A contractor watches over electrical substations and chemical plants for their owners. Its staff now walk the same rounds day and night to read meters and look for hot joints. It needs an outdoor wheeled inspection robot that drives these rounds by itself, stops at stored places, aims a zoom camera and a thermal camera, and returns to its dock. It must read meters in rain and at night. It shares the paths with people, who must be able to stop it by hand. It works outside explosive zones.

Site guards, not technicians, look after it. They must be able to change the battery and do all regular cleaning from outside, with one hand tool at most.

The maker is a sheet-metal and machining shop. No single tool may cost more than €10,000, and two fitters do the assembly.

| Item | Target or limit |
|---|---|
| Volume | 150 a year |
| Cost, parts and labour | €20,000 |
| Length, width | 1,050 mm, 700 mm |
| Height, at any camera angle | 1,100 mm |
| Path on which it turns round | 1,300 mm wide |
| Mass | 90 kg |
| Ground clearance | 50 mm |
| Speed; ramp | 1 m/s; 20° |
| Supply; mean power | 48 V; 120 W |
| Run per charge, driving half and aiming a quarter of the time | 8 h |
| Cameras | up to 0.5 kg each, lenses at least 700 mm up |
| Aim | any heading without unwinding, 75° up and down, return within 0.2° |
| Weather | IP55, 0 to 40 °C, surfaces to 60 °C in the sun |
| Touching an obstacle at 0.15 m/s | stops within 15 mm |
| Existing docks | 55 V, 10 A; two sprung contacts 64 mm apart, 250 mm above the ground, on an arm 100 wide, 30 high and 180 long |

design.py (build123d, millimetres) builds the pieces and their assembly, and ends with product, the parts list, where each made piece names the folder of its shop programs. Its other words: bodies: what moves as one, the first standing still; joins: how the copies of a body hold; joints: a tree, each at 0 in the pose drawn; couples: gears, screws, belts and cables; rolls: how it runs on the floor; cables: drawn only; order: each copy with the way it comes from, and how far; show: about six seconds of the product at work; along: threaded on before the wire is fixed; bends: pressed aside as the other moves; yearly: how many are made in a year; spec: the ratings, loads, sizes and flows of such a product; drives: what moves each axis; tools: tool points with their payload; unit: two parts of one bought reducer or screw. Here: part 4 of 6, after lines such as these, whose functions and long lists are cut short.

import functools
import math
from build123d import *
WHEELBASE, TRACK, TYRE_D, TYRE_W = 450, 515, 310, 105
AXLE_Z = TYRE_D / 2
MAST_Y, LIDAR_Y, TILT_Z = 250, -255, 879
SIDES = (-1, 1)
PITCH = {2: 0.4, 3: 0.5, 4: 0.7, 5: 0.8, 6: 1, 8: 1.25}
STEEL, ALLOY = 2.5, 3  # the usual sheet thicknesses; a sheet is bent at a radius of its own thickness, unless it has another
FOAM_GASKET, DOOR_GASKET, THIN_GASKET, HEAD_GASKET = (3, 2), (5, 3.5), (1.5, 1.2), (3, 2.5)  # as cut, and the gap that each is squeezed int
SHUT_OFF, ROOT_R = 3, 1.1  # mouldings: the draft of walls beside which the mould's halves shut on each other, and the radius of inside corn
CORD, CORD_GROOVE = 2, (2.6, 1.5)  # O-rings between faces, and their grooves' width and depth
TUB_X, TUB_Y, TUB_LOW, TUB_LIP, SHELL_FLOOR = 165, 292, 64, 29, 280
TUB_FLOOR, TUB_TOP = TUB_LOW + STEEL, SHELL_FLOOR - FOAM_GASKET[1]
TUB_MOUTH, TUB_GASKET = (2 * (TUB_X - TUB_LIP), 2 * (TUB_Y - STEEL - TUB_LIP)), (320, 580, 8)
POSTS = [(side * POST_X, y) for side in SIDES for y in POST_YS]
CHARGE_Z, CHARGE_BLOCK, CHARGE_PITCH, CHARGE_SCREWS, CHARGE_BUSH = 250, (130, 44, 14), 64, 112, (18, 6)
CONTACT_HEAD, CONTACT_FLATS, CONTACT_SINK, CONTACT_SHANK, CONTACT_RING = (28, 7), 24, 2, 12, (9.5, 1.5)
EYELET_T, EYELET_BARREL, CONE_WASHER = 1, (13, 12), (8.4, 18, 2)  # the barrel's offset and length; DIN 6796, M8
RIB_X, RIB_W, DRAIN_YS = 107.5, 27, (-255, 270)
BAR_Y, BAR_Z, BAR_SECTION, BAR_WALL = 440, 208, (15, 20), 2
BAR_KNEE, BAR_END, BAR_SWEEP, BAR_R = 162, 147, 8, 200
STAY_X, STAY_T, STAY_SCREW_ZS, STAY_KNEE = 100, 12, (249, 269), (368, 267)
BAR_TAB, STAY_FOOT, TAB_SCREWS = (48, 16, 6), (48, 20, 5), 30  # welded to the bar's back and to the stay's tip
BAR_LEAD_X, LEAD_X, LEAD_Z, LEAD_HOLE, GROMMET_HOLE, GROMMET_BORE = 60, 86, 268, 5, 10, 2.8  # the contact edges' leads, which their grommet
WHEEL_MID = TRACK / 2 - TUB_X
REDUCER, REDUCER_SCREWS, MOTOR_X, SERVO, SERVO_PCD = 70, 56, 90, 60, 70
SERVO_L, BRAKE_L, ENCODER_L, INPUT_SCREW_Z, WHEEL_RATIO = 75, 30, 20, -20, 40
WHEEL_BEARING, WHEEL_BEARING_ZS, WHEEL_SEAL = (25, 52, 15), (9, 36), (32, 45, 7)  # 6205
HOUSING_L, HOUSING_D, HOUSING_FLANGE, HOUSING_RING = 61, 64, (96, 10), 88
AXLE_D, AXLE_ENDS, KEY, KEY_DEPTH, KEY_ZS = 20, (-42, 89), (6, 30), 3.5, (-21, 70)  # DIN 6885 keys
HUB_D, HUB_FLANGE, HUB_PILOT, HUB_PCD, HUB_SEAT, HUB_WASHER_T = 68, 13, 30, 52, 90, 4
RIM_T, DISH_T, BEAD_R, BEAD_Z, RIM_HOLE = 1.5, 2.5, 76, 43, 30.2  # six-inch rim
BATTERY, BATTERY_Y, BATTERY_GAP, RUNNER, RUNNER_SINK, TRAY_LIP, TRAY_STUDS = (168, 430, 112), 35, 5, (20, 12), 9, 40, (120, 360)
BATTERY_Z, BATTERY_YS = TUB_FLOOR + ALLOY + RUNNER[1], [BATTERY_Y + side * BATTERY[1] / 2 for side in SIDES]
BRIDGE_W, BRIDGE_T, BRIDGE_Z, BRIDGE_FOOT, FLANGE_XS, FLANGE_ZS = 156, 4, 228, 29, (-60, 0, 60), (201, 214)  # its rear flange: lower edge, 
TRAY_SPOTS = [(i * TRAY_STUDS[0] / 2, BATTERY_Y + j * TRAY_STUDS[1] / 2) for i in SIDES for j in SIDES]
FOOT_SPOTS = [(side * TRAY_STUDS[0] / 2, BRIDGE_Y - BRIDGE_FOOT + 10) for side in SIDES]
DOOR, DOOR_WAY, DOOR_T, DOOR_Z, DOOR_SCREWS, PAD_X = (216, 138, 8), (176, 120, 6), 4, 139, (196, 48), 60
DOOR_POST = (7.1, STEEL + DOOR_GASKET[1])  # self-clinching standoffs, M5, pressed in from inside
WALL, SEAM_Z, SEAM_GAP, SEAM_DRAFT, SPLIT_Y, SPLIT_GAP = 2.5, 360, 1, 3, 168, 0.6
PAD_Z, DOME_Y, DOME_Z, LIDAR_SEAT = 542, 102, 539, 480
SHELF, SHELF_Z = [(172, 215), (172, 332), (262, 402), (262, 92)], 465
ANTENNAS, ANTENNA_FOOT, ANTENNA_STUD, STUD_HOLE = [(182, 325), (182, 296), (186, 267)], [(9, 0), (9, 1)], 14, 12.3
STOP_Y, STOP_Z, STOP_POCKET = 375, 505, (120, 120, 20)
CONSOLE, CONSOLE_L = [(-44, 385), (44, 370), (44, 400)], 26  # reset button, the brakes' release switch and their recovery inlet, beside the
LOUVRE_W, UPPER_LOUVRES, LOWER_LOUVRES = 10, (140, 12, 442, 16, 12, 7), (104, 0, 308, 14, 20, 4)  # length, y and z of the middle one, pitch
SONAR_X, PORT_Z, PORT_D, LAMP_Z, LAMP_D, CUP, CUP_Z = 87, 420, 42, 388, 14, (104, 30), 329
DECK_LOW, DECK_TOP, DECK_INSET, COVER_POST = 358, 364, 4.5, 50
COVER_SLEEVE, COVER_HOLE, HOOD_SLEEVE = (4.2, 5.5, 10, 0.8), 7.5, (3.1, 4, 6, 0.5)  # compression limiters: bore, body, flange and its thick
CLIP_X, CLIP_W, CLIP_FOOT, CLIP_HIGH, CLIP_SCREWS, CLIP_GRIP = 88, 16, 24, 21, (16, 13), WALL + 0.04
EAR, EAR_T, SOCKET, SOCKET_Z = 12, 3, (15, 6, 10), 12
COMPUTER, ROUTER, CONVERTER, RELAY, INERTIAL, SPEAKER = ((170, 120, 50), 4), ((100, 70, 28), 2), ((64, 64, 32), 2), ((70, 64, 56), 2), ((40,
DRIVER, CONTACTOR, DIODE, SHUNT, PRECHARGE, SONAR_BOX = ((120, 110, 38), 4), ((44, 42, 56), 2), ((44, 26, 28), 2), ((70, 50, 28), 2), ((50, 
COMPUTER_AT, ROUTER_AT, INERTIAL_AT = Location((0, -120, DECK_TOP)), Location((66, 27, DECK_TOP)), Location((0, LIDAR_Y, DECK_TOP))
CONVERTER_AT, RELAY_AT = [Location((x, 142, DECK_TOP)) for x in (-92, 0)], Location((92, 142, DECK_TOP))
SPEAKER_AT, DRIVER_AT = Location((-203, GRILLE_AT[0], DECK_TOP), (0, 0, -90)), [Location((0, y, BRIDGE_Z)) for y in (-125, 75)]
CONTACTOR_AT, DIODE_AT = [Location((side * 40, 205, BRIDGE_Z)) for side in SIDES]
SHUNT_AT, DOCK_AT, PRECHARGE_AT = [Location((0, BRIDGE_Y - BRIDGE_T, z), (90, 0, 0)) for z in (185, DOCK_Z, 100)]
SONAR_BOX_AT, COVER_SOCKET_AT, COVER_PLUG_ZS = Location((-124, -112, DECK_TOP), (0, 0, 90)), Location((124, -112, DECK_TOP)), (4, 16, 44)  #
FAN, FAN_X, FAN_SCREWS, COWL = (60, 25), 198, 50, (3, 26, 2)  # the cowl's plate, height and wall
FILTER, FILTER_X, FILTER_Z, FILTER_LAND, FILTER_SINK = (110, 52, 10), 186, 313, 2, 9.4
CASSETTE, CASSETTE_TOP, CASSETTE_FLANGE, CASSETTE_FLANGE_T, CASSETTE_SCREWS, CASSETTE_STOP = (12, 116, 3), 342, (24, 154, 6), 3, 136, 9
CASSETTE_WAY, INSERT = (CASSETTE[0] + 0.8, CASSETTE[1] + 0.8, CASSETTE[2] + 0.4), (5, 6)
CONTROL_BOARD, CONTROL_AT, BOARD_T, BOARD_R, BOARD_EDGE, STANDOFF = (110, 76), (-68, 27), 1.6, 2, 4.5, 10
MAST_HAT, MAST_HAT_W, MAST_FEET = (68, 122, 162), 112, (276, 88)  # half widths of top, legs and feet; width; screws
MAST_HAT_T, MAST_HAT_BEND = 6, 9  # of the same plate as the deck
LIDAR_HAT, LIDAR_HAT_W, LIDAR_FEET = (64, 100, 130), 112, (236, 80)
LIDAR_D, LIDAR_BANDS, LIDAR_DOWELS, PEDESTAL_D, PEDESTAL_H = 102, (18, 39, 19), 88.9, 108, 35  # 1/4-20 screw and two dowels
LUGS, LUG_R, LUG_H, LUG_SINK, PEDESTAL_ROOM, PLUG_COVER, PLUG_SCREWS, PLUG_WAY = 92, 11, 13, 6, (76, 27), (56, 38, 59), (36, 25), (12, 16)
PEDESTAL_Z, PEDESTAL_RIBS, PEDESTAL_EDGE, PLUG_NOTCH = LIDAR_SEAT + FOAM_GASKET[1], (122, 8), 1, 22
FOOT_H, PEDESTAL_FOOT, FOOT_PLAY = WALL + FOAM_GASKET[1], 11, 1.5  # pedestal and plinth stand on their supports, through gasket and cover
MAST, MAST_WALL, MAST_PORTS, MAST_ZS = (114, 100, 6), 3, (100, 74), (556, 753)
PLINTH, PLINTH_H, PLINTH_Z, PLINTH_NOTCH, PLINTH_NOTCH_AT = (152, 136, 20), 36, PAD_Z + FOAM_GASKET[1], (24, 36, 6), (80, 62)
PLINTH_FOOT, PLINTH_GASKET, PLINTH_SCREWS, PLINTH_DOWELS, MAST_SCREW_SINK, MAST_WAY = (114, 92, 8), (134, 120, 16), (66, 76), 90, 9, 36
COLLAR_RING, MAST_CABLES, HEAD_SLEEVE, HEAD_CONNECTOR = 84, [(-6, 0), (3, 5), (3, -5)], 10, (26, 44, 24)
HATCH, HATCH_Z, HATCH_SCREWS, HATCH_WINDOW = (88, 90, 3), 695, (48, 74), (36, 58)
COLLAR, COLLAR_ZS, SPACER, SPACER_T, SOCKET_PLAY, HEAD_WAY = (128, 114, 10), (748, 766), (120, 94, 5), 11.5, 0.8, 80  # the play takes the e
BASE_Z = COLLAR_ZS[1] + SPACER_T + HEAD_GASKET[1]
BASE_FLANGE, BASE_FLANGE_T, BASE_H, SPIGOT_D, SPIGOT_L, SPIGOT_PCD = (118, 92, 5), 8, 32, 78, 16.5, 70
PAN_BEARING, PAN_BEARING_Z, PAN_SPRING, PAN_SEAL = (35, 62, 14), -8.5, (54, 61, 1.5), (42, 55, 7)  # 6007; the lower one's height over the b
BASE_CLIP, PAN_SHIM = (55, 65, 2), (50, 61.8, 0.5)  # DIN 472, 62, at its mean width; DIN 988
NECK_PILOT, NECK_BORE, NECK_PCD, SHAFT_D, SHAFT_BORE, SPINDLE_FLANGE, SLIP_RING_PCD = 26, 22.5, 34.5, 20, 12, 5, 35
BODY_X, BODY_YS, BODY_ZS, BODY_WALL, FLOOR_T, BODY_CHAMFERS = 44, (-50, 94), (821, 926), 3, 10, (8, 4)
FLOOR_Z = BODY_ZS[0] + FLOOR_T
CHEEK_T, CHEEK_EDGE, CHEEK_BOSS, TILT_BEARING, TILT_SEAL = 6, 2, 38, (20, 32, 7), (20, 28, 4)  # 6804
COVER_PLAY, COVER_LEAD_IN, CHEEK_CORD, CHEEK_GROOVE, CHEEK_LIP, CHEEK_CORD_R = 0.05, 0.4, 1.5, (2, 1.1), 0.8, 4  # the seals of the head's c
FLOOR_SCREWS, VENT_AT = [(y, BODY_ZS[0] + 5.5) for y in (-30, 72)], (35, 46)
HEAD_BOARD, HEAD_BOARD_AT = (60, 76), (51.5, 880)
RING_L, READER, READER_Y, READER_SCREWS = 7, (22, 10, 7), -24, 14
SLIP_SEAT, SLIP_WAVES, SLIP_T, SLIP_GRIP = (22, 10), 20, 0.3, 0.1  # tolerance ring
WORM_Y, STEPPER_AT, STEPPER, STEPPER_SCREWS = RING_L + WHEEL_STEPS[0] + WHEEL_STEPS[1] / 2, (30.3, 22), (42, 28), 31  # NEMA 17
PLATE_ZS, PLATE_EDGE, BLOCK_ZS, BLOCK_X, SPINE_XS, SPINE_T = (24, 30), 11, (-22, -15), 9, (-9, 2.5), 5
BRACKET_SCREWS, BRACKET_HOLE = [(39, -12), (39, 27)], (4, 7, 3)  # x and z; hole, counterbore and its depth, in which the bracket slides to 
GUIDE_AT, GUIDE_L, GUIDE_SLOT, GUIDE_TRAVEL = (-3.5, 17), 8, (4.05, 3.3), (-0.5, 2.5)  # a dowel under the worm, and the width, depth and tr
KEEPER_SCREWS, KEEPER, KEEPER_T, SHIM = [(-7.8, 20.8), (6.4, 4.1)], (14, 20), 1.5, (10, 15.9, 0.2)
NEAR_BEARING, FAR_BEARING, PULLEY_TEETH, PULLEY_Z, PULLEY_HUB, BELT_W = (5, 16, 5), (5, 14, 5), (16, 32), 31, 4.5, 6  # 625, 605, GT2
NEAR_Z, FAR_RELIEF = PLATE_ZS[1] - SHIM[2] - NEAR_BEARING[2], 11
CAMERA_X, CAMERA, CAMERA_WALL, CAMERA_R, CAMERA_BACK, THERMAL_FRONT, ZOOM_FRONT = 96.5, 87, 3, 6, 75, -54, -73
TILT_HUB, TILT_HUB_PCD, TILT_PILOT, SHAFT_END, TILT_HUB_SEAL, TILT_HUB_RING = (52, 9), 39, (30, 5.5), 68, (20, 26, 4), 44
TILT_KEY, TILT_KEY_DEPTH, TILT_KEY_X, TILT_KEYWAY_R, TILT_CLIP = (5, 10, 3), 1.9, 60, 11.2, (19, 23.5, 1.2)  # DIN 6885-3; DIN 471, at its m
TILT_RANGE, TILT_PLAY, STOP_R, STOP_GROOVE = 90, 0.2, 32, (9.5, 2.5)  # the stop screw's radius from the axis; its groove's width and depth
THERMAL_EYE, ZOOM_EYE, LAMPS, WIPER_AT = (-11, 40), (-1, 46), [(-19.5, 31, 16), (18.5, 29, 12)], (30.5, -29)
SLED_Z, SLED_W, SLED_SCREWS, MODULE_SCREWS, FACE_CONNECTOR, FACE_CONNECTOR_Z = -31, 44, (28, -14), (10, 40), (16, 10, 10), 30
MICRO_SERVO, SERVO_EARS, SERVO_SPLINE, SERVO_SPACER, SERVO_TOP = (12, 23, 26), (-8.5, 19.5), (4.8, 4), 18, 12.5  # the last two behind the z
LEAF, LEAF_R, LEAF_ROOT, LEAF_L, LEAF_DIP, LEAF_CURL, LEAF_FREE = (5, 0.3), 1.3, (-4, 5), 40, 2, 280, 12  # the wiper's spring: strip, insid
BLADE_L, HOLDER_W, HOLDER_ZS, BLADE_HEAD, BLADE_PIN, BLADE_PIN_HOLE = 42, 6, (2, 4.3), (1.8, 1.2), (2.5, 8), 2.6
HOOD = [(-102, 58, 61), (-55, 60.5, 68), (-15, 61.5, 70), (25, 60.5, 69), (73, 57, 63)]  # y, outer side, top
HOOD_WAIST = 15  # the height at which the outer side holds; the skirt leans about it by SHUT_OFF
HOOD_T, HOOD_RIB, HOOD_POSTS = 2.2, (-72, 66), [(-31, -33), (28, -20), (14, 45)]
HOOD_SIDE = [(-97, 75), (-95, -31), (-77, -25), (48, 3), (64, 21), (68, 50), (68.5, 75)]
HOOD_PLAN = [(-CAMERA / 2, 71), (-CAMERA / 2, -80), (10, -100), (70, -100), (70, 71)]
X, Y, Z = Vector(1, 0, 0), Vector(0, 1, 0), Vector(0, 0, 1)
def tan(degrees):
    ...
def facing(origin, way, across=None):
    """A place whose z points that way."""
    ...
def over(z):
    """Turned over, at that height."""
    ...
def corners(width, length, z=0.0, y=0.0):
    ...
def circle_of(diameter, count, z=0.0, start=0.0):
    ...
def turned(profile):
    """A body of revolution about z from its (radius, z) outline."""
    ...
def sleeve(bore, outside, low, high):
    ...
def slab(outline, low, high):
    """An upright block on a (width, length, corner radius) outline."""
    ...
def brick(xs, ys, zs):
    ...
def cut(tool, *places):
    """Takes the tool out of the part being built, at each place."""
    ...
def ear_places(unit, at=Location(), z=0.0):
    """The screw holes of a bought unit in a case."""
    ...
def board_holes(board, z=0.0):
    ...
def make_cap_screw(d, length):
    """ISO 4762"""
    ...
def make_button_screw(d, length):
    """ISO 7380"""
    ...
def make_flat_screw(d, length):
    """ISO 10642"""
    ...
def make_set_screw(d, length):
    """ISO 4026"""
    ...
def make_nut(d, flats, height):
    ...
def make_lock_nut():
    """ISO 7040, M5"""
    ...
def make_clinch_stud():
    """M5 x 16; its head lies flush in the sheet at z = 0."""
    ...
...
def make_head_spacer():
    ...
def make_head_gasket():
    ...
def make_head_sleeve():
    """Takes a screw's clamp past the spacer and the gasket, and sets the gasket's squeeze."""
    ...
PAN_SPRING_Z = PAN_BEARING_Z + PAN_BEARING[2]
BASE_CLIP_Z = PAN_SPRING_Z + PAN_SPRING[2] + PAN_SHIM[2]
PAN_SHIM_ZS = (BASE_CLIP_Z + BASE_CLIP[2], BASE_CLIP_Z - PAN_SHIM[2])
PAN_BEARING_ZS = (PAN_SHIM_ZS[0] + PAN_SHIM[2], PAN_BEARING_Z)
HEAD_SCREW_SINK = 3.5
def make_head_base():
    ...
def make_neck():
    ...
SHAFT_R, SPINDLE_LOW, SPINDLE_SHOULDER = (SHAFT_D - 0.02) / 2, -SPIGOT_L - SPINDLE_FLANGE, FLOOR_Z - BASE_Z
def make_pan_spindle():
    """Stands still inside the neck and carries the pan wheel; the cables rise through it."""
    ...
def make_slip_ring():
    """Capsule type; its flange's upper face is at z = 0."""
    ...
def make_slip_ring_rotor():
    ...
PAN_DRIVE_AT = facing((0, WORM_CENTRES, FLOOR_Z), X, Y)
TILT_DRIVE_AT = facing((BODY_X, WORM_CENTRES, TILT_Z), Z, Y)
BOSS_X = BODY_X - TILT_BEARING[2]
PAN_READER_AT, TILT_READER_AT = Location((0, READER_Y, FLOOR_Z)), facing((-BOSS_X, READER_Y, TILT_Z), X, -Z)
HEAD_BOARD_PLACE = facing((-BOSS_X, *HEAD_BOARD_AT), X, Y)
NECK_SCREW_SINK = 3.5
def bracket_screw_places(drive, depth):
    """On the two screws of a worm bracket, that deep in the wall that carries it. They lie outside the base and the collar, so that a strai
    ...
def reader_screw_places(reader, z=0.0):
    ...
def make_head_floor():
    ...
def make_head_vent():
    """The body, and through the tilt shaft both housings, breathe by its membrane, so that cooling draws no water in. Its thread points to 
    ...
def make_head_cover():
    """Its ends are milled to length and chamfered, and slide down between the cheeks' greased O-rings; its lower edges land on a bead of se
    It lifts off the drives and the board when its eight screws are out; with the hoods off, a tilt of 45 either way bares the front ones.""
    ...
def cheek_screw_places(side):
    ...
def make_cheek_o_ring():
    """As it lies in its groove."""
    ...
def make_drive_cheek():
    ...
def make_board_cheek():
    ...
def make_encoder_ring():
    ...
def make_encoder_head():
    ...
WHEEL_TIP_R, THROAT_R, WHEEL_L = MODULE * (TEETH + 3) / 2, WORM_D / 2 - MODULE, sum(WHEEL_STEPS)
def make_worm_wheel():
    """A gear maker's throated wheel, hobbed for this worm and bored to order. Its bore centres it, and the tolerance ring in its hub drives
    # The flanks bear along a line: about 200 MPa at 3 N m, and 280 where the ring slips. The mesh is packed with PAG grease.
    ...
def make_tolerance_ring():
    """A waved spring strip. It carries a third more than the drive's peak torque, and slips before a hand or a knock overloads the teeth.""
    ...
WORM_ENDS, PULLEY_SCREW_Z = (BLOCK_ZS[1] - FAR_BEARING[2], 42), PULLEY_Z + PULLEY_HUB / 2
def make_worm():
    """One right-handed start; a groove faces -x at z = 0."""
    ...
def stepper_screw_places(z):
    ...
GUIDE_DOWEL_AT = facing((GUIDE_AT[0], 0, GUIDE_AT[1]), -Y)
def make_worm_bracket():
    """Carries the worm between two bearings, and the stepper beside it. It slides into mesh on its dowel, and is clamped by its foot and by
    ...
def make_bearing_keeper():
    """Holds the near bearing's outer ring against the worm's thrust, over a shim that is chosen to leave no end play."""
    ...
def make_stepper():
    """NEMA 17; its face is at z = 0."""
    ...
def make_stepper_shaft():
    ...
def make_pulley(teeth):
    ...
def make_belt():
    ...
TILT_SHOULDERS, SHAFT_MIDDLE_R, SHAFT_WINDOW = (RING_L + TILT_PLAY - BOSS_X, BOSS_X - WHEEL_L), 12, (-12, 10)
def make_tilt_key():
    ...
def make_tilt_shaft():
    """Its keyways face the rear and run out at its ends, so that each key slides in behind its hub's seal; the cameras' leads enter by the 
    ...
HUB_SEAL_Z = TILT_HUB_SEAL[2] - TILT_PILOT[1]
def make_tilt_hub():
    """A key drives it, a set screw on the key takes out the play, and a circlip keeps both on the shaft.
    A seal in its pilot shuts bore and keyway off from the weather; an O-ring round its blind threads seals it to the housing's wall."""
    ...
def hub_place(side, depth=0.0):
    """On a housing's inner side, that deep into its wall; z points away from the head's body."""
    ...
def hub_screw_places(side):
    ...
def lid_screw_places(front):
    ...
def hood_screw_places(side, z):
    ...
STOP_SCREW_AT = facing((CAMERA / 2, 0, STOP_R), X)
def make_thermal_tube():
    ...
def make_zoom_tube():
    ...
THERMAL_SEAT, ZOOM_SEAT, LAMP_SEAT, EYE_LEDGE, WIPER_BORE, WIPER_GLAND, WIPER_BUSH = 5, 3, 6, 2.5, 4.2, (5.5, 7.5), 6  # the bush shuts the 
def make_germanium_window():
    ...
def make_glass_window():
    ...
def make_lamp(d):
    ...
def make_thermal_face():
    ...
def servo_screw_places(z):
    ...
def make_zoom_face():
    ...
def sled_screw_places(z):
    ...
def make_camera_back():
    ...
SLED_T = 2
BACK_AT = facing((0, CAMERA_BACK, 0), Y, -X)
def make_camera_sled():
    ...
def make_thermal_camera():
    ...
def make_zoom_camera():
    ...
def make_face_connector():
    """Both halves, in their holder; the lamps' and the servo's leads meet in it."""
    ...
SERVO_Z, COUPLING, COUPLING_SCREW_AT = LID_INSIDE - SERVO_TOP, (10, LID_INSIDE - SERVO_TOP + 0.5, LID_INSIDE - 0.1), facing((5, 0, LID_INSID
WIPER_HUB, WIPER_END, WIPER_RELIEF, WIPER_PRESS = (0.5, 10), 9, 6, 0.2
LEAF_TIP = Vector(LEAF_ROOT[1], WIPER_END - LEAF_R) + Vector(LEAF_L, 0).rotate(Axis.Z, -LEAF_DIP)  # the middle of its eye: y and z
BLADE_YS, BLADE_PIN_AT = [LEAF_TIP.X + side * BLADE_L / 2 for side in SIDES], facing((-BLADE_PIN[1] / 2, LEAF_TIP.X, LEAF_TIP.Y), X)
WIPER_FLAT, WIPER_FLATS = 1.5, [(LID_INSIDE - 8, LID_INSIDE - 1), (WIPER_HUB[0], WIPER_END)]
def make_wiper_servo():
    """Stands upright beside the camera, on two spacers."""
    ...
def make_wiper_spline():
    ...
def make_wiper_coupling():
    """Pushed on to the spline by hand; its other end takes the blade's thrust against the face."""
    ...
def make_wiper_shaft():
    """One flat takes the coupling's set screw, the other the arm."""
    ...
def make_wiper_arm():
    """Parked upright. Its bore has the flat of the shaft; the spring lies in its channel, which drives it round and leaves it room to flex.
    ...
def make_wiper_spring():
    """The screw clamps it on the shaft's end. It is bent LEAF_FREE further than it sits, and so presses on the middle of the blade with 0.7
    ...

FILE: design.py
def make_blade_holder():
    """Rocks in the spring's eye on a pin that is bonded into its cheeks, so that the blade lies on the glass from end to end."""
    (low, high), (d, length), (head, depth) = HOLDER_ZS, BLADE_PIN, BLADE_HEAD
    with BuildPart() as part:
        with BuildSketch(Plane.YZ):
            with Locations(LEAF_TIP):
                Circle(d)
            with Locations((LEAF_TIP.X, low)):
                Rectangle(2 * d, LEAF_TIP.Y - low, align=(Align.CENTER, Align.MIN))
        extrude(amount=length / 2, both=True)
        cut(brick((-LEAF[0] / 2 - 0.15, LEAF[0] / 2 + 0.15), BLADE_YS, (high, WIPER_HUB[1])))
        add(Pos(0, LEAF_TIP.X) * slab((HOLDER_W, BLADE_L, 1.5), low, high))
        cut(brick((-head / 2, head / 2), BLADE_YS, (low, low + depth)))
        cut(sleeve(0, BLADE_PIN_HOLE, 0, length), BLADE_PIN_AT)
    return part.part


def make_wiper_blade():
    """Its lip is drawn unbent; it flips over on its neck at each stroke."""
    low, (head, depth) = HOLDER_ZS[0], BLADE_HEAD
    half = [(head / 2, low + depth), (head / 2, low), (0.25, low), (0.25, low - 0.7), (0.8, low - 0.7), (0.2, -WIPER_PRESS)]
    with BuildPart() as part:
        with BuildSketch(Plane.XZ.offset(-BLADE_YS[0])):
            Polygon(*half, *[(-x, z) for x, z in half[::-1]], align=None)
        extrude(amount=-BLADE_L)
    return part.part


HOOD_SEAT = CAMERA / 2 + 3  # where its screws bear, down in the posts


def hood_body(wall):
    """What lies under the hood's outside, or one wall further in."""
    with BuildPart() as part:
        for y, side, top in HOOD:
            skirt = [(side - wall - (z - HOOD_WAIST) * tan(SHUT_OFF), z) for z in (-45 - wall, top - wall)]
            with BuildSketch(Plane.XZ.offset(-y)) as section:
                Polygon((-70 - wall, -45 - wall), *skirt, (-70 - wall, top - 2 - wall), align=None)
                fillet(section.vertices().sort_by(Axis.Y)[-1], 9 - wall)
        loft()
    return part.part


def hood_room():
    """The hood's outline from the side and from above, less what lies under its wall, and the rib and the three posts."""
    outside, inside = hood_body(0), hood_body(HOOD_T)
    with BuildPart() as part:
        with BuildSketch(Plane.YZ):
            Polygon(*HOOD_SIDE, align=None)
        extrude(amount=80, both=True)
        with BuildSketch():
            Polygon(*HOOD_PLAN, align=None)
        extrude(amount=90, both=True, mode=Mode.INTERSECT)
        add(inside, mode=Mode.SUBTRACT)
        with BuildSketch(Plane.XZ.offset(-HOOD_RIB[1])):
            Polygon(*[(HOOD_POSTS[0][0] + half, z) for half, z in ((-0.8, CAMERA / 2 + 0.5), (0.8, CAMERA / 2 + 0.5), (1.15, 75), (-1.15, 75))], align=None)
        extrude(amount=HOOD_RIB[1] - HOOD_RIB[0])
        for x, y in HOOD_POSTS:
            roof = on_skin(outside, (x, y, 100), -Z)[0].Z - HOOD_T / 2
            add(Pos(x, y) * turned([(0, CAMERA / 2), (4.7, CAMERA / 2), (5.1, roof), (0, roof)]))
        ceiling = max(part.faces().filter_by(lambda face: face.normal_at().Z < -0.95), key=lambda face: face.area)
        fillet([edge for wire in ceiling.inner_wires() for edge in wire.edges()], ROOT_R)
    return part.part


def hood_pins():
    hole, seat = HOOD_SLEEVE[1] / 2 + 0.2, HOOD_SLEEVE[2] / 2 + 0.2
    pin = turned([(0, CAMERA / 2), (hole, CAMERA / 2), (hole, HOOD_SEAT), (seat, HOOD_SEAT), (seat + 0.5, 76), (0, 76)])
    return [Pos(spot) * pin for spot in HOOD_POSTS]


def make_zoom_hood():
    """A crowned roof and an outer skirt on three posts, with a rib along its inner edge."""
    body, room, pins = hood_body(0), hood_room(), hood_pins()
    with BuildPart() as part:
        add(body)
        add(room, mode=Mode.INTERSECT)
        add(pins, mode=Mode.SUBTRACT)
    return part.part


def make_thermal_hood():
    hood = make_zoom_hood()
    with BuildPart() as part:
        add(hood)
        mirror(about=Plane.YZ, mode=Mode.REPLACE)
    return part.part


# ---------------------------------------------------------------- Places
WHEELS = {"front right": (-1, -1), "front left": (1, -1), "rear right": (-1, 1), "rear left": (1, 1)}
AXLES = [facing((side * TUB_X, end * WHEELBASE / 2, AXLE_Z), side * X, -end * Y) for side, end in WHEELS.values()]
MOTORS = [axle * motor_place() * Rot(0, 0, 90 + 90 * side * end) for axle, (side, end) in zip(AXLES, WHEELS.values())]  # plugs upward
RIMS = [axle * Pos(0, 0, WHEEL_MID) for axle in AXLES]
BARS = [Location((0, end * BAR_Y, BAR_Z), (0, 0, 90 - 90 * end)) for end in SIDES]
BAR_ENDS = [facing(bar_corners()[k], (side * X).rotate(Axis.Z, -side * BAR_SWEEP), Y.rotate(Axis.Z, -side * BAR_SWEEP)) for k, side in ((0, -1), (-1, 1))]
BAR_TABS = [bar * facing((side * STAY_X, -BAR_SECTION[0] / 2, 0), -Y, X) for bar in BARS for side in SIDES]
STAYS = [facing((end * side * STAY_X, 0, 0), end * X, end * Y) for end in SIDES for side in SIDES]
RIBS = [facing((side * (RIB_X + STEEL / 2), end * (TUB_Y - STEEL), TUB_FLOOR), -end * X, -end * Y) for end in SIDES for side in SIDES]
RESET_AT, RELEASE_AT, INLET_AT = [Pos(*spot, STOP_Z) for spot in CONSOLE]
EYELETS = [contact * over(CONTACT_SHOULDER) for contact in CONTACTS_AT]
FLANKS, LIDAR_SOCKET_AT = [Rot(0, 0, 180), Location()], Pos(0, LIDAR_Y, LIDAR_SEAT - WALL)
CASSETTES = [flank * Pos(FILTER_X, 0) for flank in FLANKS]
CONTROL_PLACE, LIDAR_AT, HEAD_AT = Location((*CONTROL_AT, DECK_TOP + STANDOFF)), Pos(0, LIDAR_Y, PEDESTAL_Z), Pos(0, MAST_Y)
SCANNER_AT, MAST_AT, BASE_AT = LIDAR_AT * Pos(0, 0, PEDESTAL_H), Pos(0, MAST_Y, MAST_ZS[0]), Pos(0, MAST_Y, BASE_Z)
SLIP_RING_AT = BASE_AT * Pos(0, 0, SPINDLE_LOW)
WORM_DRIVES = [HEAD_AT * PAN_DRIVE_AT, HEAD_AT * TILT_DRIVE_AT]
WORMS, STEPPERS = [drive * Pos(0, WORM_Y) for drive in WORM_DRIVES], [drive * Pos(*STEPPER_AT) for drive in WORM_DRIVES]
WORM_WHEELS = [facing((0, MAST_Y, FLOOR_Z + RING_L), Z, -Y), facing((BOSS_X, MAST_Y, TILT_Z), -X, Y)]
READERS = [HEAD_AT * PAN_READER_AT, HEAD_AT * TILT_READER_AT]
HOUSINGS = {side: Pos(side * CAMERA_X, MAST_Y, TILT_Z) for side in SIDES}
FRONTS = {-1: THERMAL_FRONT, 1: ZOOM_FRONT}
FACES = {side: HOUSINGS[side] * facing((0, FRONTS[side], 0), -Y, X) for side in SIDES}
TILT_HUBS, WIPER_PLACE = [HOUSINGS[side] * hub_place(side, CAMERA_WALL) for side in SIDES], FACES[1] * Pos(*WIPER_AT)


def on_axis(x, side):
    """On the tilt axis, facing that side."""
    return facing((x, MAST_Y, TILT_Z), side * X, Y)


def at_each(piece, places, frames=(Location(),)):
    """Copies at each place in each frame."""
    return [frame * (place if isinstance(place, Location) else Location(place)) * piece for frame in frames for place in places]


if __name__ == "__main__":
    cap, button, flat, grub = make_cap_screw, make_button_screw, make_flat_screw, make_set_screw
    sonars, cup_at = sonar_places(), cup_place()
    antennas = [[(side * x, y, SHELF_Z) for side in SIDES for x, y in spots] for spots in (ANTENNAS[:1], ANTENNAS[1:])]
    hood_seats = [HOUSINGS[side] * Pos(spot) for side in SIDES for spot in hood_screw_places(side, HOOD_SEAT)]
    assembly = Compound(children=[
        Location() * make_tub_belly(),  # Tub belly-1
        *at_each(make_tub_side(), FLANKS),  # Tub side
        *at_each(make_clinch_nut(6), [Pos(*spot) * over(TUB_TOP - STEEL) for spot in POSTS]),  # Flange nut
        *at_each(make_tub_rim(), [(0, end * (TUB_MOUTH[1] + TUB_LIP) / 2, TUB_TOP - STEEL) for end in SIDES]),  # Tub rim
        *at_each(make_tub_rib(), RIBS),  # Tub rib
        *at_each(make_drain_valve(), [(0, y, TUB_FLOOR) for y in DRAIN_YS]),  # Drain valve
        *at_each(make_clinch_stud(), [(*spot, TUB_LOW) for spot in TRAY_SPOTS + FOOT_SPOTS]),  # Floor stud
        *at_each(sleeve(5, DOOR_POST[0], 0, DOOR_POST[1]), [(*spot, -STEEL) for spot in DOOR_SPOTS], [DOOR_AT]),  # Door standoff
        *at_each(make_clinch_nut(4), [Pos(*spot) * over(-STEEL) for spot in CHARGE_SPOTS], [CHARGE_AT]),  # Block nut
        *at_each(make_bumper_stay(), STAYS),  # Bumper stay
        *at_each(make_stay_foot(), [(0, 0, BAR_TAB[2])], BAR_TABS),  # Stay foot
        *at_each(cap(6, 12), [p * over(-STEEL) for end in SIDES for p in wall_places((-STAY_X, STAY_X), STAY_SCREW_ZS, end)]),  # Stay screw
        *at_each(make_bumper_bar(), BARS),  # Bumper bar
        *at_each(make_bar_tab(), BAR_TABS),  # Bar tab
        *at_each(cap(5, 10), [(side * TAB_SCREWS / 2, 0, BAR_TAB[2] + STAY_FOOT[2]) for side in SIDES], BAR_TABS),  # Bar screw
        *at_each(make_cable_bush(LEAD_HOLE, BAR_SECTION[0]), [facing((BAR_LEAD_X, -BAR_SECTION[0] / 2, 0), -Y)], BARS),  # Bar bush
        *at_each(make_contact_edge(), BARS),  # Contact edge
        *at_each(make_bar_cap(), BAR_ENDS, BARS),  # Bar cap
        *at_each(make_grommet(GROMMET_HOLE, STEEL, GROMMET_BORE), [wall_places([end * LEAD_X], [LEAD_Z], end)[0] for end in SIDES]),  # Grommet
        SWITCH_AT * make_main_switch(),  # Main switch-1
        FUSES_AT[0] * make_fuse_holder(),  # Converter fuse-1
        FUSES_AT[1] * make_fuse_holder(),  # Charging fuse-1
        *at_each(make_nut(22, 27, 5), [over(-STEEL)], [SWITCH_AT, *FUSES_AT]),  # Ring nut
        CHARGE_AT * make_charging_block(),  # Charging block-1
        *at_each(cap(4, 16), [(*spot, CHARGE_BLOCK[2] - 5) for spot in CHARGE_SPOTS], [CHARGE_AT]),  # Block screw
        *at_each(make_charging_contact(), CONTACTS_AT),  # Charging contact
        *at_each(make_o_ring(*CONTACT_RING), [(0, 0, sum(CONTACT_GROOVE[1:]) / 2)], CONTACTS_AT),  # Contact O-ring
        *at_each(make_eyelet(), EYELETS),  # Contact eyelet
        *at_each(sleeve(*CONE_WASHER[:2], 0, CONE_WASHER[2]), [(0, 0, EYELET_T)], EYELETS),  # Contact washer
        *at_each(make_nut(8, 13, 6.8), [(0, 0, EYELET_T + CONE_WASHER[2])], EYELETS),  # Contact nut

        *at_each(make_reducer(), AXLES),  # Reducer
        *at_each(make_reducer_output(), AXLES),  # Reducer output
        *at_each(make_reducer_input(), MOTORS),  # Reducer input
        *at_each(make_wheel_motor(), MOTORS),  # Wheel motor
        *at_each(make_wheel_rotor(), MOTORS),  # Wheel rotor
        *at_each(make_wheel_brake(), MOTORS),  # Wheel brake
        *at_each(make_wheel_encoder(), MOTORS),  # Wheel encoder
        *at_each(cap(5, 16), circle_of(SERVO_PCD, 4, 8, 45), MOTORS),  # Motor screw
        *at_each(grub(4, 4), [facing((-10.99, 0, INPUT_SCREW_Z), -X)], MOTORS),  # Input set screw
        *at_each(make_bearing_housing(), AXLES),  # Bearing housing
        *at_each(make_o_ring(HOUSING_RING, CORD), [(0, 0, CORD_GROOVE[1] / 2)], AXLES),  # Housing O-ring
        *at_each(cap(6, 25), corners(REDUCER_SCREWS, REDUCER_SCREWS, HOUSING_FLANGE[1]), AXLES),  # Housing screw
        *at_each(make_outer_ring(WHEEL_BEARING), [(0, 0, z) for z in WHEEL_BEARING_ZS], AXLES),  # Wheel bearing outer ring
        *at_each(make_inner_ring(WHEEL_BEARING), [(0, 0, z) for z in WHEEL_BEARING_ZS], AXLES),  # Wheel bearing inner ring
        *at_each(make_circlip(46, 55, 2), [(0, 0, WHEEL_BEARING_ZS[0] - 2)], AXLES),  # Housing circlip
        *at_each(make_lip_seal(WHEEL_SEAL), [(0, 0, HOUSING_L - WHEEL_SEAL[2])], AXLES),  # Wheel seal
        *at_each(make_axle(), AXLES),  # Axle
        *at_each(make_key(), [(0, 0, z) for z in KEY_ZS], AXLES),  # Key
        *at_each(make_hub(), AXLES),  # Hub
        *at_each(make_hub_washer(), [(0, 0, HUB_SEAT)], AXLES),  # Hub washer
        *at_each(button(8, 20), [(0, 0, HUB_SEAT + HUB_WASHER_T)], AXLES),  # Hub screw
        *at_each(make_rim_half(), [over(0), Location()], RIMS),  # Rim half
        *at_each(make_tyre(), RIMS),  # Tyre
        *at_each(make_hub_dish(), RIMS),  # Hub dish
        *at_each(button(6, 16), circle_of(HUB_PCD, 6, RIM_T + DISH_T, 30), RIMS),  # Wheel screw

        Pos(0, BATTERY_Y) * make_battery_tray(),  # Battery tray-1
        *at_each(make_battery_runner(), [(side * TRAY_STUDS[0] / 2, BATTERY_Y, BATTERY_Z) for side in SIDES]),  # Battery runner
        *at_each(make_lock_nut(), [*[(*spot, BATTERY_Z - RUNNER_SINK) for spot in TRAY_SPOTS], *[(*spot, TUB_FLOOR + BRIDGE_T) for spot in FOOT_SPOTS]]),  # Floor nut
        Location() * make_battery_bridge(),  # Battery bridge-1
        *at_each(button(4, 8), wall_places(FLANGE_XS, FLANGE_ZS[1:], 1)),  # Flange screw
        *at_each(make_battery_pad(), [(side * PAD_X, 0) for side in SIDES]),  # Battery pad
        *at_each(make_cased_unit(DRIVER, 9), DRIVER_AT),  # Servo driver
        CONTACTOR_AT * make_cased_unit(CONTACTOR),  # Contactor-1
        DIODE_AT * make_cased_unit(DIODE),  # Charging diode-1
        SHUNT_AT * make_cased_unit(SHUNT, 7),  # Shunt regulator-1
        PRECHARGE_AT * make_cased_unit(PRECHARGE),  # Precharge resistor-1
        DOCK_AT * make_battery_connector(),  # Battery connector-1
        *at_each(cap(4, 8), bridge_screw_places(EAR_T)),  # Bridge screw
        Pos(0, BATTERY_Y, BATTERY_Z) * make_battery(),  # Battery-1
        DOOR_AT * make_door_gasket(),  # Door gasket-1
        DOOR_AT * Pos(0, 0, DOOR_GASKET[1]) * make_battery_door(),  # Battery door-1
        *at_each(make_clinch_stud(), clamp_stud_places((-PAD_X, PAD_X), DOOR_Y + DOOR_T)),  # Door stud
        *at_each(make_battery_clamp(), [(side * PAD_X, 0) for side in SIDES]),  # Battery clamp
        *at_each(make_lock_nut(), clamp_stud_places((-PAD_X, PAD_X), DOOR_Y - STEEL)),  # Clamp nut
        *at_each(make_door_pad(), [(side * PAD_X, 0) for side in SIDES]),  # Door pad
        *at_each(button(5, 10), [(*spot, DOOR_GASKET[1] + DOOR_T) for spot in DOOR_SPOTS], [DOOR_AT]),  # Door screw

        Pos(0, 0, TUB_TOP) * make_tub_gasket(),  # Tub gasket-1
        Location() * make_lower_shell(),  # Lower shell-1
        *at_each(make_lower_louvre(), louvre_places(LOWER_LOUVRES)),  # Lower louvre
        cup_at * make_nose_cup(),  # Nose cup-1
        cup_at * Pos(0, 0, -CUP_DEPTH) * make_range_sensor(),  # Range sensor-1
        cup_at * over(-CUP_DEPTH - WALL) * make_nut(12, 18, 6),  # Stud nut-1
        Location() * make_seam_tape(),  # Seam tape-1
        Location() * make_seam_seal(),  # Seam seal-1
        Location() * make_right_duct(),  # Right duct-1
        Location() * make_left_duct(),  # Left duct-1
        *at_each(make_duct_tape(), FLANKS),  # Duct tape
        *at_each(sleeve(4, INSERT[0], -INSERT[1], 0), [Pos(*spot) * over(SHELL_FLOOR + WALL) for spot in CASSETTE_SPOTS], CASSETTES),  # Duct insert

        *at_each(make_filter_cassette(), CASSETTES),  # Filter cassette
        *at_each(make_lower_filter(), CASSETTES),  # Lower filter
        *at_each(make_cassette_gasket(), [(0, 0, CASSETTE_SEAT)], CASSETTES),  # Cassette gasket
        *at_each(make_thumb_screw(), [Pos(*spot) * over(CASSETTE_SEAT - CASSETTE_FLANGE_T) for spot in CASSETTE_SPOTS], CASSETTES),  # Cassette screw
        *at_each(make_deck_post(), [(*spot, TUB_TOP) for spot in POSTS]),  # Deck post
        Location() * make_deck(),  # Deck-1
        *at_each(cap(6, 16), [(*spot, DECK_TOP) for spot in POSTS]),  # Deck screw
        COMPUTER_AT * make_cased_unit(COMPUTER, 15),  # Computer-1
        ROUTER_AT * make_router(),  # Router-1
        CONVERTER_AT[0] * make_cased_unit(CONVERTER, 6),  # Converter 24 V-1
        CONVERTER_AT[1] * make_cased_unit(CONVERTER, 6),  # Converter 12 V-1
        RELAY_AT * make_cased_unit(RELAY),  # Safety relay-1
        INERTIAL_AT * make_cased_unit(INERTIAL),  # Inertial unit-1
        SPEAKER_AT * make_speaker(),  # Speaker-1
        SONAR_BOX_AT * make_cased_unit(SONAR_BOX),  # Sonar controller-1
        COVER_SOCKET_AT * make_cover_socket(),  # Cover socket-1
        COVER_SOCKET_AT * over(DECK_LOW - DECK_TOP) * make_nut(22, 27, 5),  # Cover socket nut-1
        COVER_SOCKET_AT * make_cover_plug(),  # Cover plug-1
        *at_each(cap(4, 10), [p for unit, at in deck_units() for p in ear_places(unit, at, EAR_T)]),  # Unit screw
        *at_each(make_fan(), [(side * FAN_X, 0, DECK_TOP) for side in SIDES]),  # Fan
        *at_each(make_fan_cowl(), [(FAN_X, 0, DECK_TOP + FAN[1])], FLANKS),  # Fan cowl
        *at_each(cap(4, 35), fan_screw_places(DECK_TOP + FAN[1] + COWL[0])),  # Fan screw
        *at_each(make_standoff(3, 5.5, STANDOFF), board_holes(CONTROL_BOARD, -STANDOFF), [CONTROL_PLACE]),  # Board pillar
        CONTROL_PLACE * make_control_board(),  # Control board-1
        *at_each(cap(3, 8), board_holes(CONTROL_BOARD, BOARD_T), [CONTROL_PLACE]),  # Control board screw
        HEAD_AT * make_mast_support(),  # Mast support-1
        Pos(0, LIDAR_Y) * make_lidar_support(),  # Lidar support-1
        *at_each(make_clinch_nut(5), [Pos(spot) * over(LIDAR_SEAT - WALL - ALLOY) for spot in corners(LUGS, LUGS, y=LIDAR_Y)]),  # Lidar support nut
        LIDAR_SOCKET_AT * make_lidar_socket(),  # Lidar socket-1
        LIDAR_SOCKET_AT * over(-ALLOY) * make_nut(12, 18, 6),  # Lidar socket nut-1
        LIDAR_SOCKET_AT * make_lidar_plug(),  # Lidar plug-1
        *at_each(cap(6, 12), corners(*MAST_FEET, DECK_TOP + MAST_HAT_T, MAST_Y) + corners(*LIDAR_FEET, DECK_TOP + ALLOY, LIDAR_Y)),  # Support screw
        *at_each(make_cover_clip(), clip_places()),  # Cover clip
        *at_each(make_clinch_nut(4), [clip_screw_place(0) * over(-STEEL)], clip_places()),  # Clip nut
        *at_each(cap(4, 10), [(-CLIP_SCREWS[0], 0, STEEL)], clip_places()),  # Clip screw
        *at_each(make_standoff(4, 7, COVER_POST), flute_screw_places(-COVER_POST)[4:6]),  # Cover pillar

        Location() * make_front_cover(),  # Front cover-1
        *at_each(make_upper_louvre(), louvre_places(UPPER_LOUVRES)),  # Upper louvre
        *at_each(make_upper_filter(), louvre_places(UPPER_LOUVRES)),  # Upper filter
        grille_place() * make_grille_vent(),  # Grille vent-1
        *at_each(make_sonar_cone(), sonars),  # Sonar cone
        *at_each(make_sonar(), [SONAR_AT], sonars),  # Sonar
        nose_place(0, PORT_Z) * make_camera_bezel(),  # Camera bezel-1
        nose_place(0, PORT_Z) * NOSE_CAMERA_AT * make_port_camera(),  # Nose camera-1
        nose_place(0, LAMP_Z) * make_status_lamp(),  # Status lamp-1
        Pos(0, DOME_Y, DOME_Z) * make_microphone_dome(),  # Microphone dome-1
        Pos(0, DOME_Y) * over(DOME_Z - WALL) * make_nut(12, 18, 6),  # Stud nut-2
        Location() * make_rear_cover(),  # Rear cover-1
        Location() * make_right_gutter(),  # Right gutter-1
        Location() * make_left_gutter(),  # Left gutter-1
        Location() * make_cover_tape(),  # Cover tape-1
        *at_each(make_black_antenna(), antennas[0]),  # Black antenna
        *at_each(make_white_antenna(), antennas[1]),  # White antenna
        *at_each(make_antenna_plate(), [Location((0, 0, SHELF_Z - WALL - ALLOY / 2), (0, turn, 0)) for turn in (180, 0)]),  # Antenna plate
        *at_each(make_nut(12, 18, 6), [Pos(spot) * over(-WALL - ALLOY) for spot in sum(antennas, [])]),  # Antenna nut
        Pos(0, STOP_Y, STOP_Z) * make_stop_button(),  # Stop button-1
        Pos(0, STOP_Y) * over(STOP_Z - WALL) * make_nut(22, 27, 5),  # Button nut-1
        RESET_AT * make_reset_button(),  # Reset button-1
        RELEASE_AT * make_release_switch(),  # Release switch-1
        INLET_AT * make_recovery_inlet(),  # Recovery inlet-1
        *at_each(make_nut(12, 18, 6), [over(-WALL)], [RESET_AT, RELEASE_AT, INLET_AT]),  # Switch nut
        tail_place(0) * make_tail_bezel(),  # Tail bezel-1
        tail_place(0) * make_port_camera(),  # Docking camera-1
        *at_each(make_limiter(COVER_SLEEVE, WALL), flute_screw_places(WALL) + [clip * clip_screw_place(CLIP_GRIP) for clip in clip_places()]),  # Cover sleeve
        *at_each(cap(4, 10), flute_screw_places(WALL + COVER_SLEEVE[3])),  # Flute screw
        *at_each(button(4, 10), [clip_screw_place(CLIP_GRIP + COVER_SLEEVE[3])], clip_places()),  # Cover screw

        Pos(0, LIDAR_Y, LIDAR_SEAT) * make_pedestal_gasket(),  # Pedestal gasket-1
        LIDAR_AT * make_lidar_pedestal(),  # Lidar pedestal-1
        LIDAR_AT * make_lidar_grommet(),  # Lidar grommet-1
        *at_each(make_dowel(16), circle_of(LIDAR_DOWELS, 2, -FOOT_H - 4), [LIDAR_AT]),  # Pedestal dowel
        *at_each(make_dowel(12), circle_of(LIDAR_DOWELS, 2, -8), [SCANNER_AT]),  # Lidar dowel
        SCANNER_AT * make_lidar_base(),  # Lidar base-1
        SCANNER_AT * make_lidar_window(),  # Lidar window-1
        SCANNER_AT * make_lidar_cap(),  # Lidar cap-1
        LIDAR_AT * over(PEDESTAL_ROOM[1]) * make_lidar_screw(),  # Lidar screw-1
        LIDAR_AT * make_plug_cover(),  # Plug cover-1
        *at_each(cap(3, 12), plug_screw_places(5), [LIDAR_AT]),  # Plug cover screw
        *at_each(cap(5, 20), corners(LUGS, LUGS, LUG_H - LUG_SINK), [LIDAR_AT]),  # Pedestal screw
        Pos(0, MAST_Y, PAD_Z) * make_plinth_gasket(),  # Plinth gasket-1
        Pos(0, MAST_Y, PLINTH_Z) * make_plinth(),  # Plinth-1
        *at_each(make_dowel(12), circle_of(PLINTH_DOWELS, 2, PLINTH_Z - FOOT_H - 4), [HEAD_AT]),  # Plinth dowel
        MAST_AT * make_split_grommet(MAST_WAY, 12, 4, MAST_CABLES),  # Mast grommet-1
        MAST_AT * make_mast(),  # Mast-1
        *at_each(cap(6, 20), [Pos(spot) * over(PLINTH_Z - FOOT_H + MAST_SCREW_SINK) for spot in corners(*MAST_PORTS, y=MAST_Y)]),  # Mast screw
        *at_each(cap(6, 16), [Pos(spot) * over(PLINTH_Z - FOOT_H - MAST_HAT_T) for spot in corners(*PLINTH_SCREWS, y=MAST_Y)]),  # Plinth screw
        MAST_AT * HATCH_AT * make_hatch_gasket(),  # Hatch gasket-1
        MAST_AT * HATCH_AT * Pos(0, 0, THIN_GASKET[1]) * make_mast_hatch(),  # Mast hatch-1
        MAST_AT * HATCH_AT * Pos(0, 0, THIN_GASKET[1]) * make_head_connector(),  # Head connector-1
        *at_each(flat(3, 8), corners(*HATCH_SCREWS, THIN_GASKET[1] + HATCH[2]), [MAST_AT * HATCH_AT]),  # Hatch screw
        Pos(0, MAST_Y, COLLAR_ZS[0]) * make_collar(),  # Collar-1
        Pos(0, MAST_Y, COLLAR_ZS[1]) * make_head_spacer(),  # Head spacer-1
        BASE_AT * Pos(0, 0, -HEAD_GASKET[1]) * make_head_gasket(),  # Head gasket-1
        Pos(0, MAST_Y, COLLAR_ZS[1] - CORD_GROOVE[1] / 2) * make_o_ring(COLLAR_RING, CORD),  # Collar O-ring-1
        *at_each(make_head_sleeve(), corners(*MAST_PORTS, COLLAR_ZS[1], MAST_Y)),  # Head sleeve

        BASE_AT * make_head_base(),  # Head base-1
        *at_each(button(6, 45), corners(*MAST_PORTS, BASE_FLANGE_T - HEAD_SCREW_SINK), [BASE_AT]),  # Head screw
        *at_each(make_outer_ring(PAN_BEARING), [(0, 0, z) for z in PAN_BEARING_ZS], [BASE_AT]),  # Pan bearing outer ring
        *at_each(make_inner_ring(PAN_BEARING), [(0, 0, z) for z in PAN_BEARING_ZS], [BASE_AT]),  # Pan bearing inner ring
        BASE_AT * Pos(0, 0, PAN_SPRING_Z) * sleeve(*PAN_SPRING[:2], 0, PAN_SPRING[2]),  # Pan spring-1
        BASE_AT * Pos(0, 0, BASE_CLIP_Z) * make_circlip(*BASE_CLIP),  # Base circlip-1
        *at_each(sleeve(*PAN_SHIM[:2], 0, PAN_SHIM[2]), [(0, 0, z) for z in PAN_SHIM_ZS], [BASE_AT]),  # Pan shim
        BASE_AT * Pos(0, 0, BASE_H - PAN_SEAL[2]) * make_lip_seal(PAN_SEAL),  # Pan seal-1
        BASE_AT * make_neck(),  # Neck-1
        BASE_AT * Pos(0, 0, PAN_BEARING_Z - 1.5) * make_circlip(33, 40, 1.5),  # Neck circlip-1
        BASE_AT * make_pan_spindle(),  # Pan spindle-1
        *at_each(cap(3, 12), [Pos(spot) * over(SPINDLE_LOW) for spot in circle_of(SPIGOT_PCD, 4, start=45)], [BASE_AT]),  # Spindle screw
        SLIP_RING_AT * make_slip_ring(),  # Slip ring-1
        SLIP_RING_AT * make_slip_ring_rotor(),  # Slip ring rotor-1
        *at_each(cap(3, 8), [Pos(spot) * over(-2.5) for spot in circle_of(SLIP_RING_PCD, 3)], [SLIP_RING_AT]),  # Slip ring screw
        HEAD_AT * make_head_floor(),  # Head floor-1
        HEAD_AT * Pos(*VENT_AT) * over(BODY_ZS[0]) * make_head_vent(),  # Head vent-1
        *at_each(cap(3, 12), circle_of(NECK_PCD, 6, FLOOR_Z - NECK_SCREW_SINK), [HEAD_AT]),  # Neck screw
        *at_each(make_encoder_ring(), [Pos(0, MAST_Y, FLOOR_Z), on_axis(TILT_PLAY - BOSS_X, 1)]),  # Encoder ring
        *at_each(make_encoder_head(), READERS),  # Encoder head
        *at_each(button(3, 12), reader_screw_places(Location(), READER[2]), READERS),  # Encoder screw
        *at_each(make_worm_wheel(), WORM_WHEELS),  # Worm wheel
        *at_each(make_tolerance_ring(), [(0, 0, WHEEL_L - SLIP_SEAT[1])], WORM_WHEELS),  # Tolerance ring
        *at_each(make_worm_bracket(), WORM_DRIVES),  # Worm bracket
        *at_each(make_dowel(GUIDE_L), [GUIDE_DOWEL_AT * Pos(0, 0, -SPINE_T)], WORM_DRIVES),  # Bracket dowel
        *at_each(button(3, 12), bracket_screw_places(WORM_DRIVES[0], FLOOR_T - BRACKET_HOLE[2])),  # Pan bracket screw
        *at_each(button(3, 8), bracket_screw_places(WORM_DRIVES[1], CHEEK_T - BRACKET_HOLE[2])),  # Tilt bracket screw
        *at_each(make_worm(), WORMS),  # Worm
        *at_each(make_outer_ring(FAR_BEARING), [(0, 0, WORM_ENDS[0])], WORMS),  # Far bearing outer ring
        *at_each(make_inner_ring(FAR_BEARING), [(0, 0, WORM_ENDS[0])], WORMS),  # Far bearing inner ring
        *at_each(make_outer_ring(NEAR_BEARING), [(0, 0, NEAR_Z)], WORMS),  # Near bearing outer ring
        *at_each(make_inner_ring(NEAR_BEARING), [(0, 0, NEAR_Z)], WORMS),  # Near bearing inner ring
        *at_each(sleeve(*SHIM[:2], -SHIM[2], 0), [(0, 0, PLATE_ZS[1])], WORMS),  # Worm shim
        *at_each(make_bearing_keeper(), [(0, 0, PLATE_ZS[1])], WORM_DRIVES),  # Bearing keeper
        *at_each(button(3, 6), [(*spot, PLATE_ZS[1] + KEEPER_T) for spot in KEEPER_SCREWS], WORM_DRIVES),  # Keeper screw
        *at_each(make_stepper(), [(0, 0, PLATE_ZS[0])], STEPPERS),  # Stepper
        *at_each(make_stepper_shaft(), STEPPERS),  # Stepper shaft
        *at_each(button(3, 10), stepper_screw_places(PLATE_ZS[1]), WORM_DRIVES),  # Stepper screw
        *at_each(make_pulley(PULLEY_TEETH[0]), STEPPERS),  # Motor pulley
        *at_each(make_pulley(PULLEY_TEETH[1]), WORMS),  # Worm pulley
        *at_each(grub(3, 4), [facing((6, 0, PULLEY_SCREW_Z), X)], STEPPERS + WORMS),  # Pulley set screw
        *at_each(make_belt(), WORM_DRIVES),  # Belt
        HEAD_AT * make_drive_cheek(),  # Drive cheek-1
        HEAD_AT * make_board_cheek(),  # Board cheek-1
        HEAD_AT * make_head_cover(),  # Head cover-1
        *at_each(make_cheek_o_ring(), [(side * (BODY_X + CHEEK_GROOVE[1] - CHEEK_CORD / 2), MAST_Y) for side in SIDES]),  # Cheek O-ring
        *at_each(flat(3, 12), cheek_screw_places(-1) + cheek_screw_places(1), [HEAD_AT]),  # Cheek screw
        HEAD_AT * HEAD_BOARD_PLACE * make_head_board(),  # Head board-1
        *at_each(cap(3, 8), board_holes(HEAD_BOARD, BOARD_T), [HEAD_AT * HEAD_BOARD_PLACE]),  # Head board screw
        *at_each(make_outer_ring(TILT_BEARING), [on_axis(side * BOSS_X, side) for side in SIDES]),  # Tilt bearing outer ring
        *at_each(make_inner_ring(TILT_BEARING), [on_axis(side * BOSS_X, side) for side in SIDES]),  # Tilt bearing inner ring
        *at_each(make_lip_seal(TILT_SEAL), [on_axis(side * (BODY_X + 1.5), side) for side in SIDES]),  # Tilt seal

        on_axis(0, 1) * make_tilt_shaft(),  # Tilt shaft-1
        on_axis(0, 1) * facing((-SHAFT_MIDDLE_R, 0, SHAFT_WINDOW[0]), -X) * make_cable_bush(SHAFT_WINDOW[1], 5),  # Shaft bush-1
        *at_each(make_tilt_hub(), TILT_HUBS),  # Tilt hub
        *at_each(make_lip_seal(TILT_HUB_SEAL, 0.3), [over(HUB_SEAL_Z)], TILT_HUBS),  # Tilt hub seal
        *at_each(make_o_ring(TILT_HUB_RING, CORD), [(0, 0, CORD_GROOVE[1] / 2)], TILT_HUBS),  # Tilt hub O-ring
        *at_each(make_tilt_key(), [on_axis(side * TILT_KEY_X, side) for side in SIDES]),  # Tilt key
        *at_each(grub(4, 10), [facing((SHAFT_D / 2 - TILT_KEY_DEPTH + TILT_KEY[2] + 10, 0, TILT_HUB[1] / 2), X)], TILT_HUBS),  # Hub set screw
        *at_each(make_circlip(*TILT_CLIP), [Location((0, 0, TILT_HUB[1]), (0, 0, 180))], TILT_HUBS),  # Tilt circlip
        HOUSINGS[-1] * make_thermal_tube(),  # Thermal tube-1
        HOUSINGS[-1] * STOP_SCREW_AT * cap(5, 10),  # Stop screw-1
        HOUSINGS[-1] * STOP_SCREW_AT * over(-CAMERA_WALL) * make_lock_nut(),  # Stop nut-1
        HOUSINGS[1] * make_zoom_tube(),  # Zoom tube-1
        *at_each(flat(3, 8), [HOUSINGS[side] * p for side in SIDES for p in hub_screw_places(side)]),  # Tilt hub screw
        FACES[-1] * make_thermal_face(),  # Thermal face-1
        FACES[-1] * Pos(0, THERMAL_EYE[0]) * make_germanium_window(),  # Germanium window-1
        FACES[1] * make_zoom_face(),  # Zoom face-1
        FACES[1] * Pos(0, ZOOM_EYE[0]) * make_glass_window(),  # Glass window-1
        FACES[1] * Pos(*LAMPS[0][:2]) * make_lamp(LAMPS[0][2]),  # White lamp-1
        FACES[1] * Pos(*LAMPS[1][:2]) * make_lamp(LAMPS[1][2]),  # Infrared lamp-1
        *at_each(make_camera_back(), [BACK_AT], HOUSINGS.values()),  # Camera back
        *at_each(flat(3, 8), [HOUSINGS[side] * p for side in SIDES for p in lid_screw_places(FRONTS[side])]),  # Lid screw
        *at_each(make_camera_sled(), HOUSINGS.values()),  # Camera sled
        *at_each(cap(3, 6), [BACK_AT * p for p in sled_screw_places(SLED_T)], HOUSINGS.values()),  # Sled screw
        HOUSINGS[-1] * make_thermal_camera(),  # Thermal camera-1
        HOUSINGS[1] * make_zoom_camera(),  # Zoom camera-1
        *at_each(cap(3, 6), [Pos(0, y) * over(SLED_Z - SLED_T) for y in MODULE_SCREWS], HOUSINGS.values()),  # Camera screw
        FACES[1] * Pos(0, FACE_CONNECTOR_Z) * make_face_connector(),  # Face connector-1
        WIPER_PLACE * make_wiper_servo(),  # Wiper servo-1
        WIPER_PLACE * make_wiper_spline(),  # Wiper spline-1
        *at_each(sleeve(2.2, 4, 0, SERVO_SPACER), servo_screw_places(0), [FACES[1]]),  # Servo spacer
        *at_each(cap(2, 25), servo_screw_places(SERVO_SPACER + 2), [FACES[1]]),  # Servo screw
        WIPER_PLACE * make_wiper_coupling(),  # Wiper coupling-1
        WIPER_PLACE * COUPLING_SCREW_AT * Pos(0, 0, WIPER_FLAT + 3 - COUPLING[0] / 2) * grub(3, 3),  # Coupling screw-1
        WIPER_PLACE * sleeve(4.05, WIPER_GLAND[0] - 0.03, -WIPER_BUSH, 0),  # Wiper bush-1
        WIPER_PLACE * make_wiper_shaft(),  # Wiper shaft-1
        WIPER_PLACE * make_wiper_arm(),  # Wiper arm-1
        WIPER_PLACE * make_wiper_spring(),  # Wiper spring-1
        WIPER_PLACE * Pos(0, 0, WIPER_END + LEAF[1]) * cap(2, 5),  # Wiper screw-1

        WIPER_PLACE * make_blade_holder(),  # Blade holder-1
        WIPER_PLACE * BLADE_PIN_AT * make_dowel(*BLADE_PIN[::-1]),  # Blade pin-1
        WIPER_PLACE * Pos(0, 0, -(WIPER_BUSH + WIPER_GLAND[1]) / 2) * make_o_ring(4, 1),  # Wiper O-ring-1
        WIPER_PLACE * make_wiper_blade(),  # Wiper blade-1
        HOUSINGS[-1] * make_thermal_hood(),  # Thermal hood-1
        HOUSINGS[1] * make_zoom_hood(),  # Zoom hood-1
        *at_each(make_limiter(HOOD_SLEEVE, HOOD_SEAT - CAMERA / 2), hood_seats),  # Hood sleeve
        *at_each(cap(3, 8), [(0, 0, HOOD_SLEEVE[3])], hood_seats),  # Hood screw
    ])


# ---------------------------------------------------------------- The product
def copies(name, count, group=0):
    """The names of one group of that many copies."""
    return [f"{name}-{group * count + k + 1}" for k in range(count)]


def one(name, k=0):
    return f"{name}-{k + 1}"


def listed(vector):
    return [round(v, 3) + 0.0 for v in Vector(vector)]


def way_of(place, way=Z):
    plane = Plane(place)
    return plane.from_local_coords(way) - plane.origin


def put(way, travel, *names, **more):
    return {"put": [name for some in names for name in ([some] if isinstance(some, str) else some)], "from": listed(way), "travel": travel, **more}


def moved(names, *path):
    return {"put": [names] if isinstance(names, str) else names, "path": [listed(move) for move in path]}


def group(name, first, *steps):
    return {"group": name, "steps": [{"put": [first] if isinstance(first, str) else first}, *steps]}


def made(name, material, finish):
    return {name: {"folder": name.lower().replace(" ", "_"), "material": material, "finish": finish}}


def bought(name, finish, grams, material=None, threads=(), **more):
    return {"bought": name, "finish": finish, "grams": grams, **({"material": material} if material else {}), **({"threads": list(threads)} if threads else {}), **more}


def thread(male, d, place, length, pitch=None):
    """From a place, down its z."""
    place = place if isinstance(place, Location) else Location(place)
    return {"male": male, "d": d, "pitch": pitch or PITCH[d], "from": listed(place.position), "to": listed(place.position - way_of(place) * length)}


def hinge(name, on, place, way=Z, **more):
    return {"name": name, "type": "hinge", "on": on, "moves": name, "at": listed(place.position), "axis": listed(way_of(place, way)), **more}


SHELL, SKIRT, MAST_PAINT, HEAD_PAINT, BLACK = "#4a4c63 paint", "#2a2b38 paint", "#45465a paint", "#9795ad paint", "#121216 paint"
ALUMINIUM, SHEET_ALLOY, PROFILE_ALLOY, MILD_STEEL = "aluminium 6061-T6", "aluminium 5052-H32", "aluminium 6063-T6", "mild steel S235"
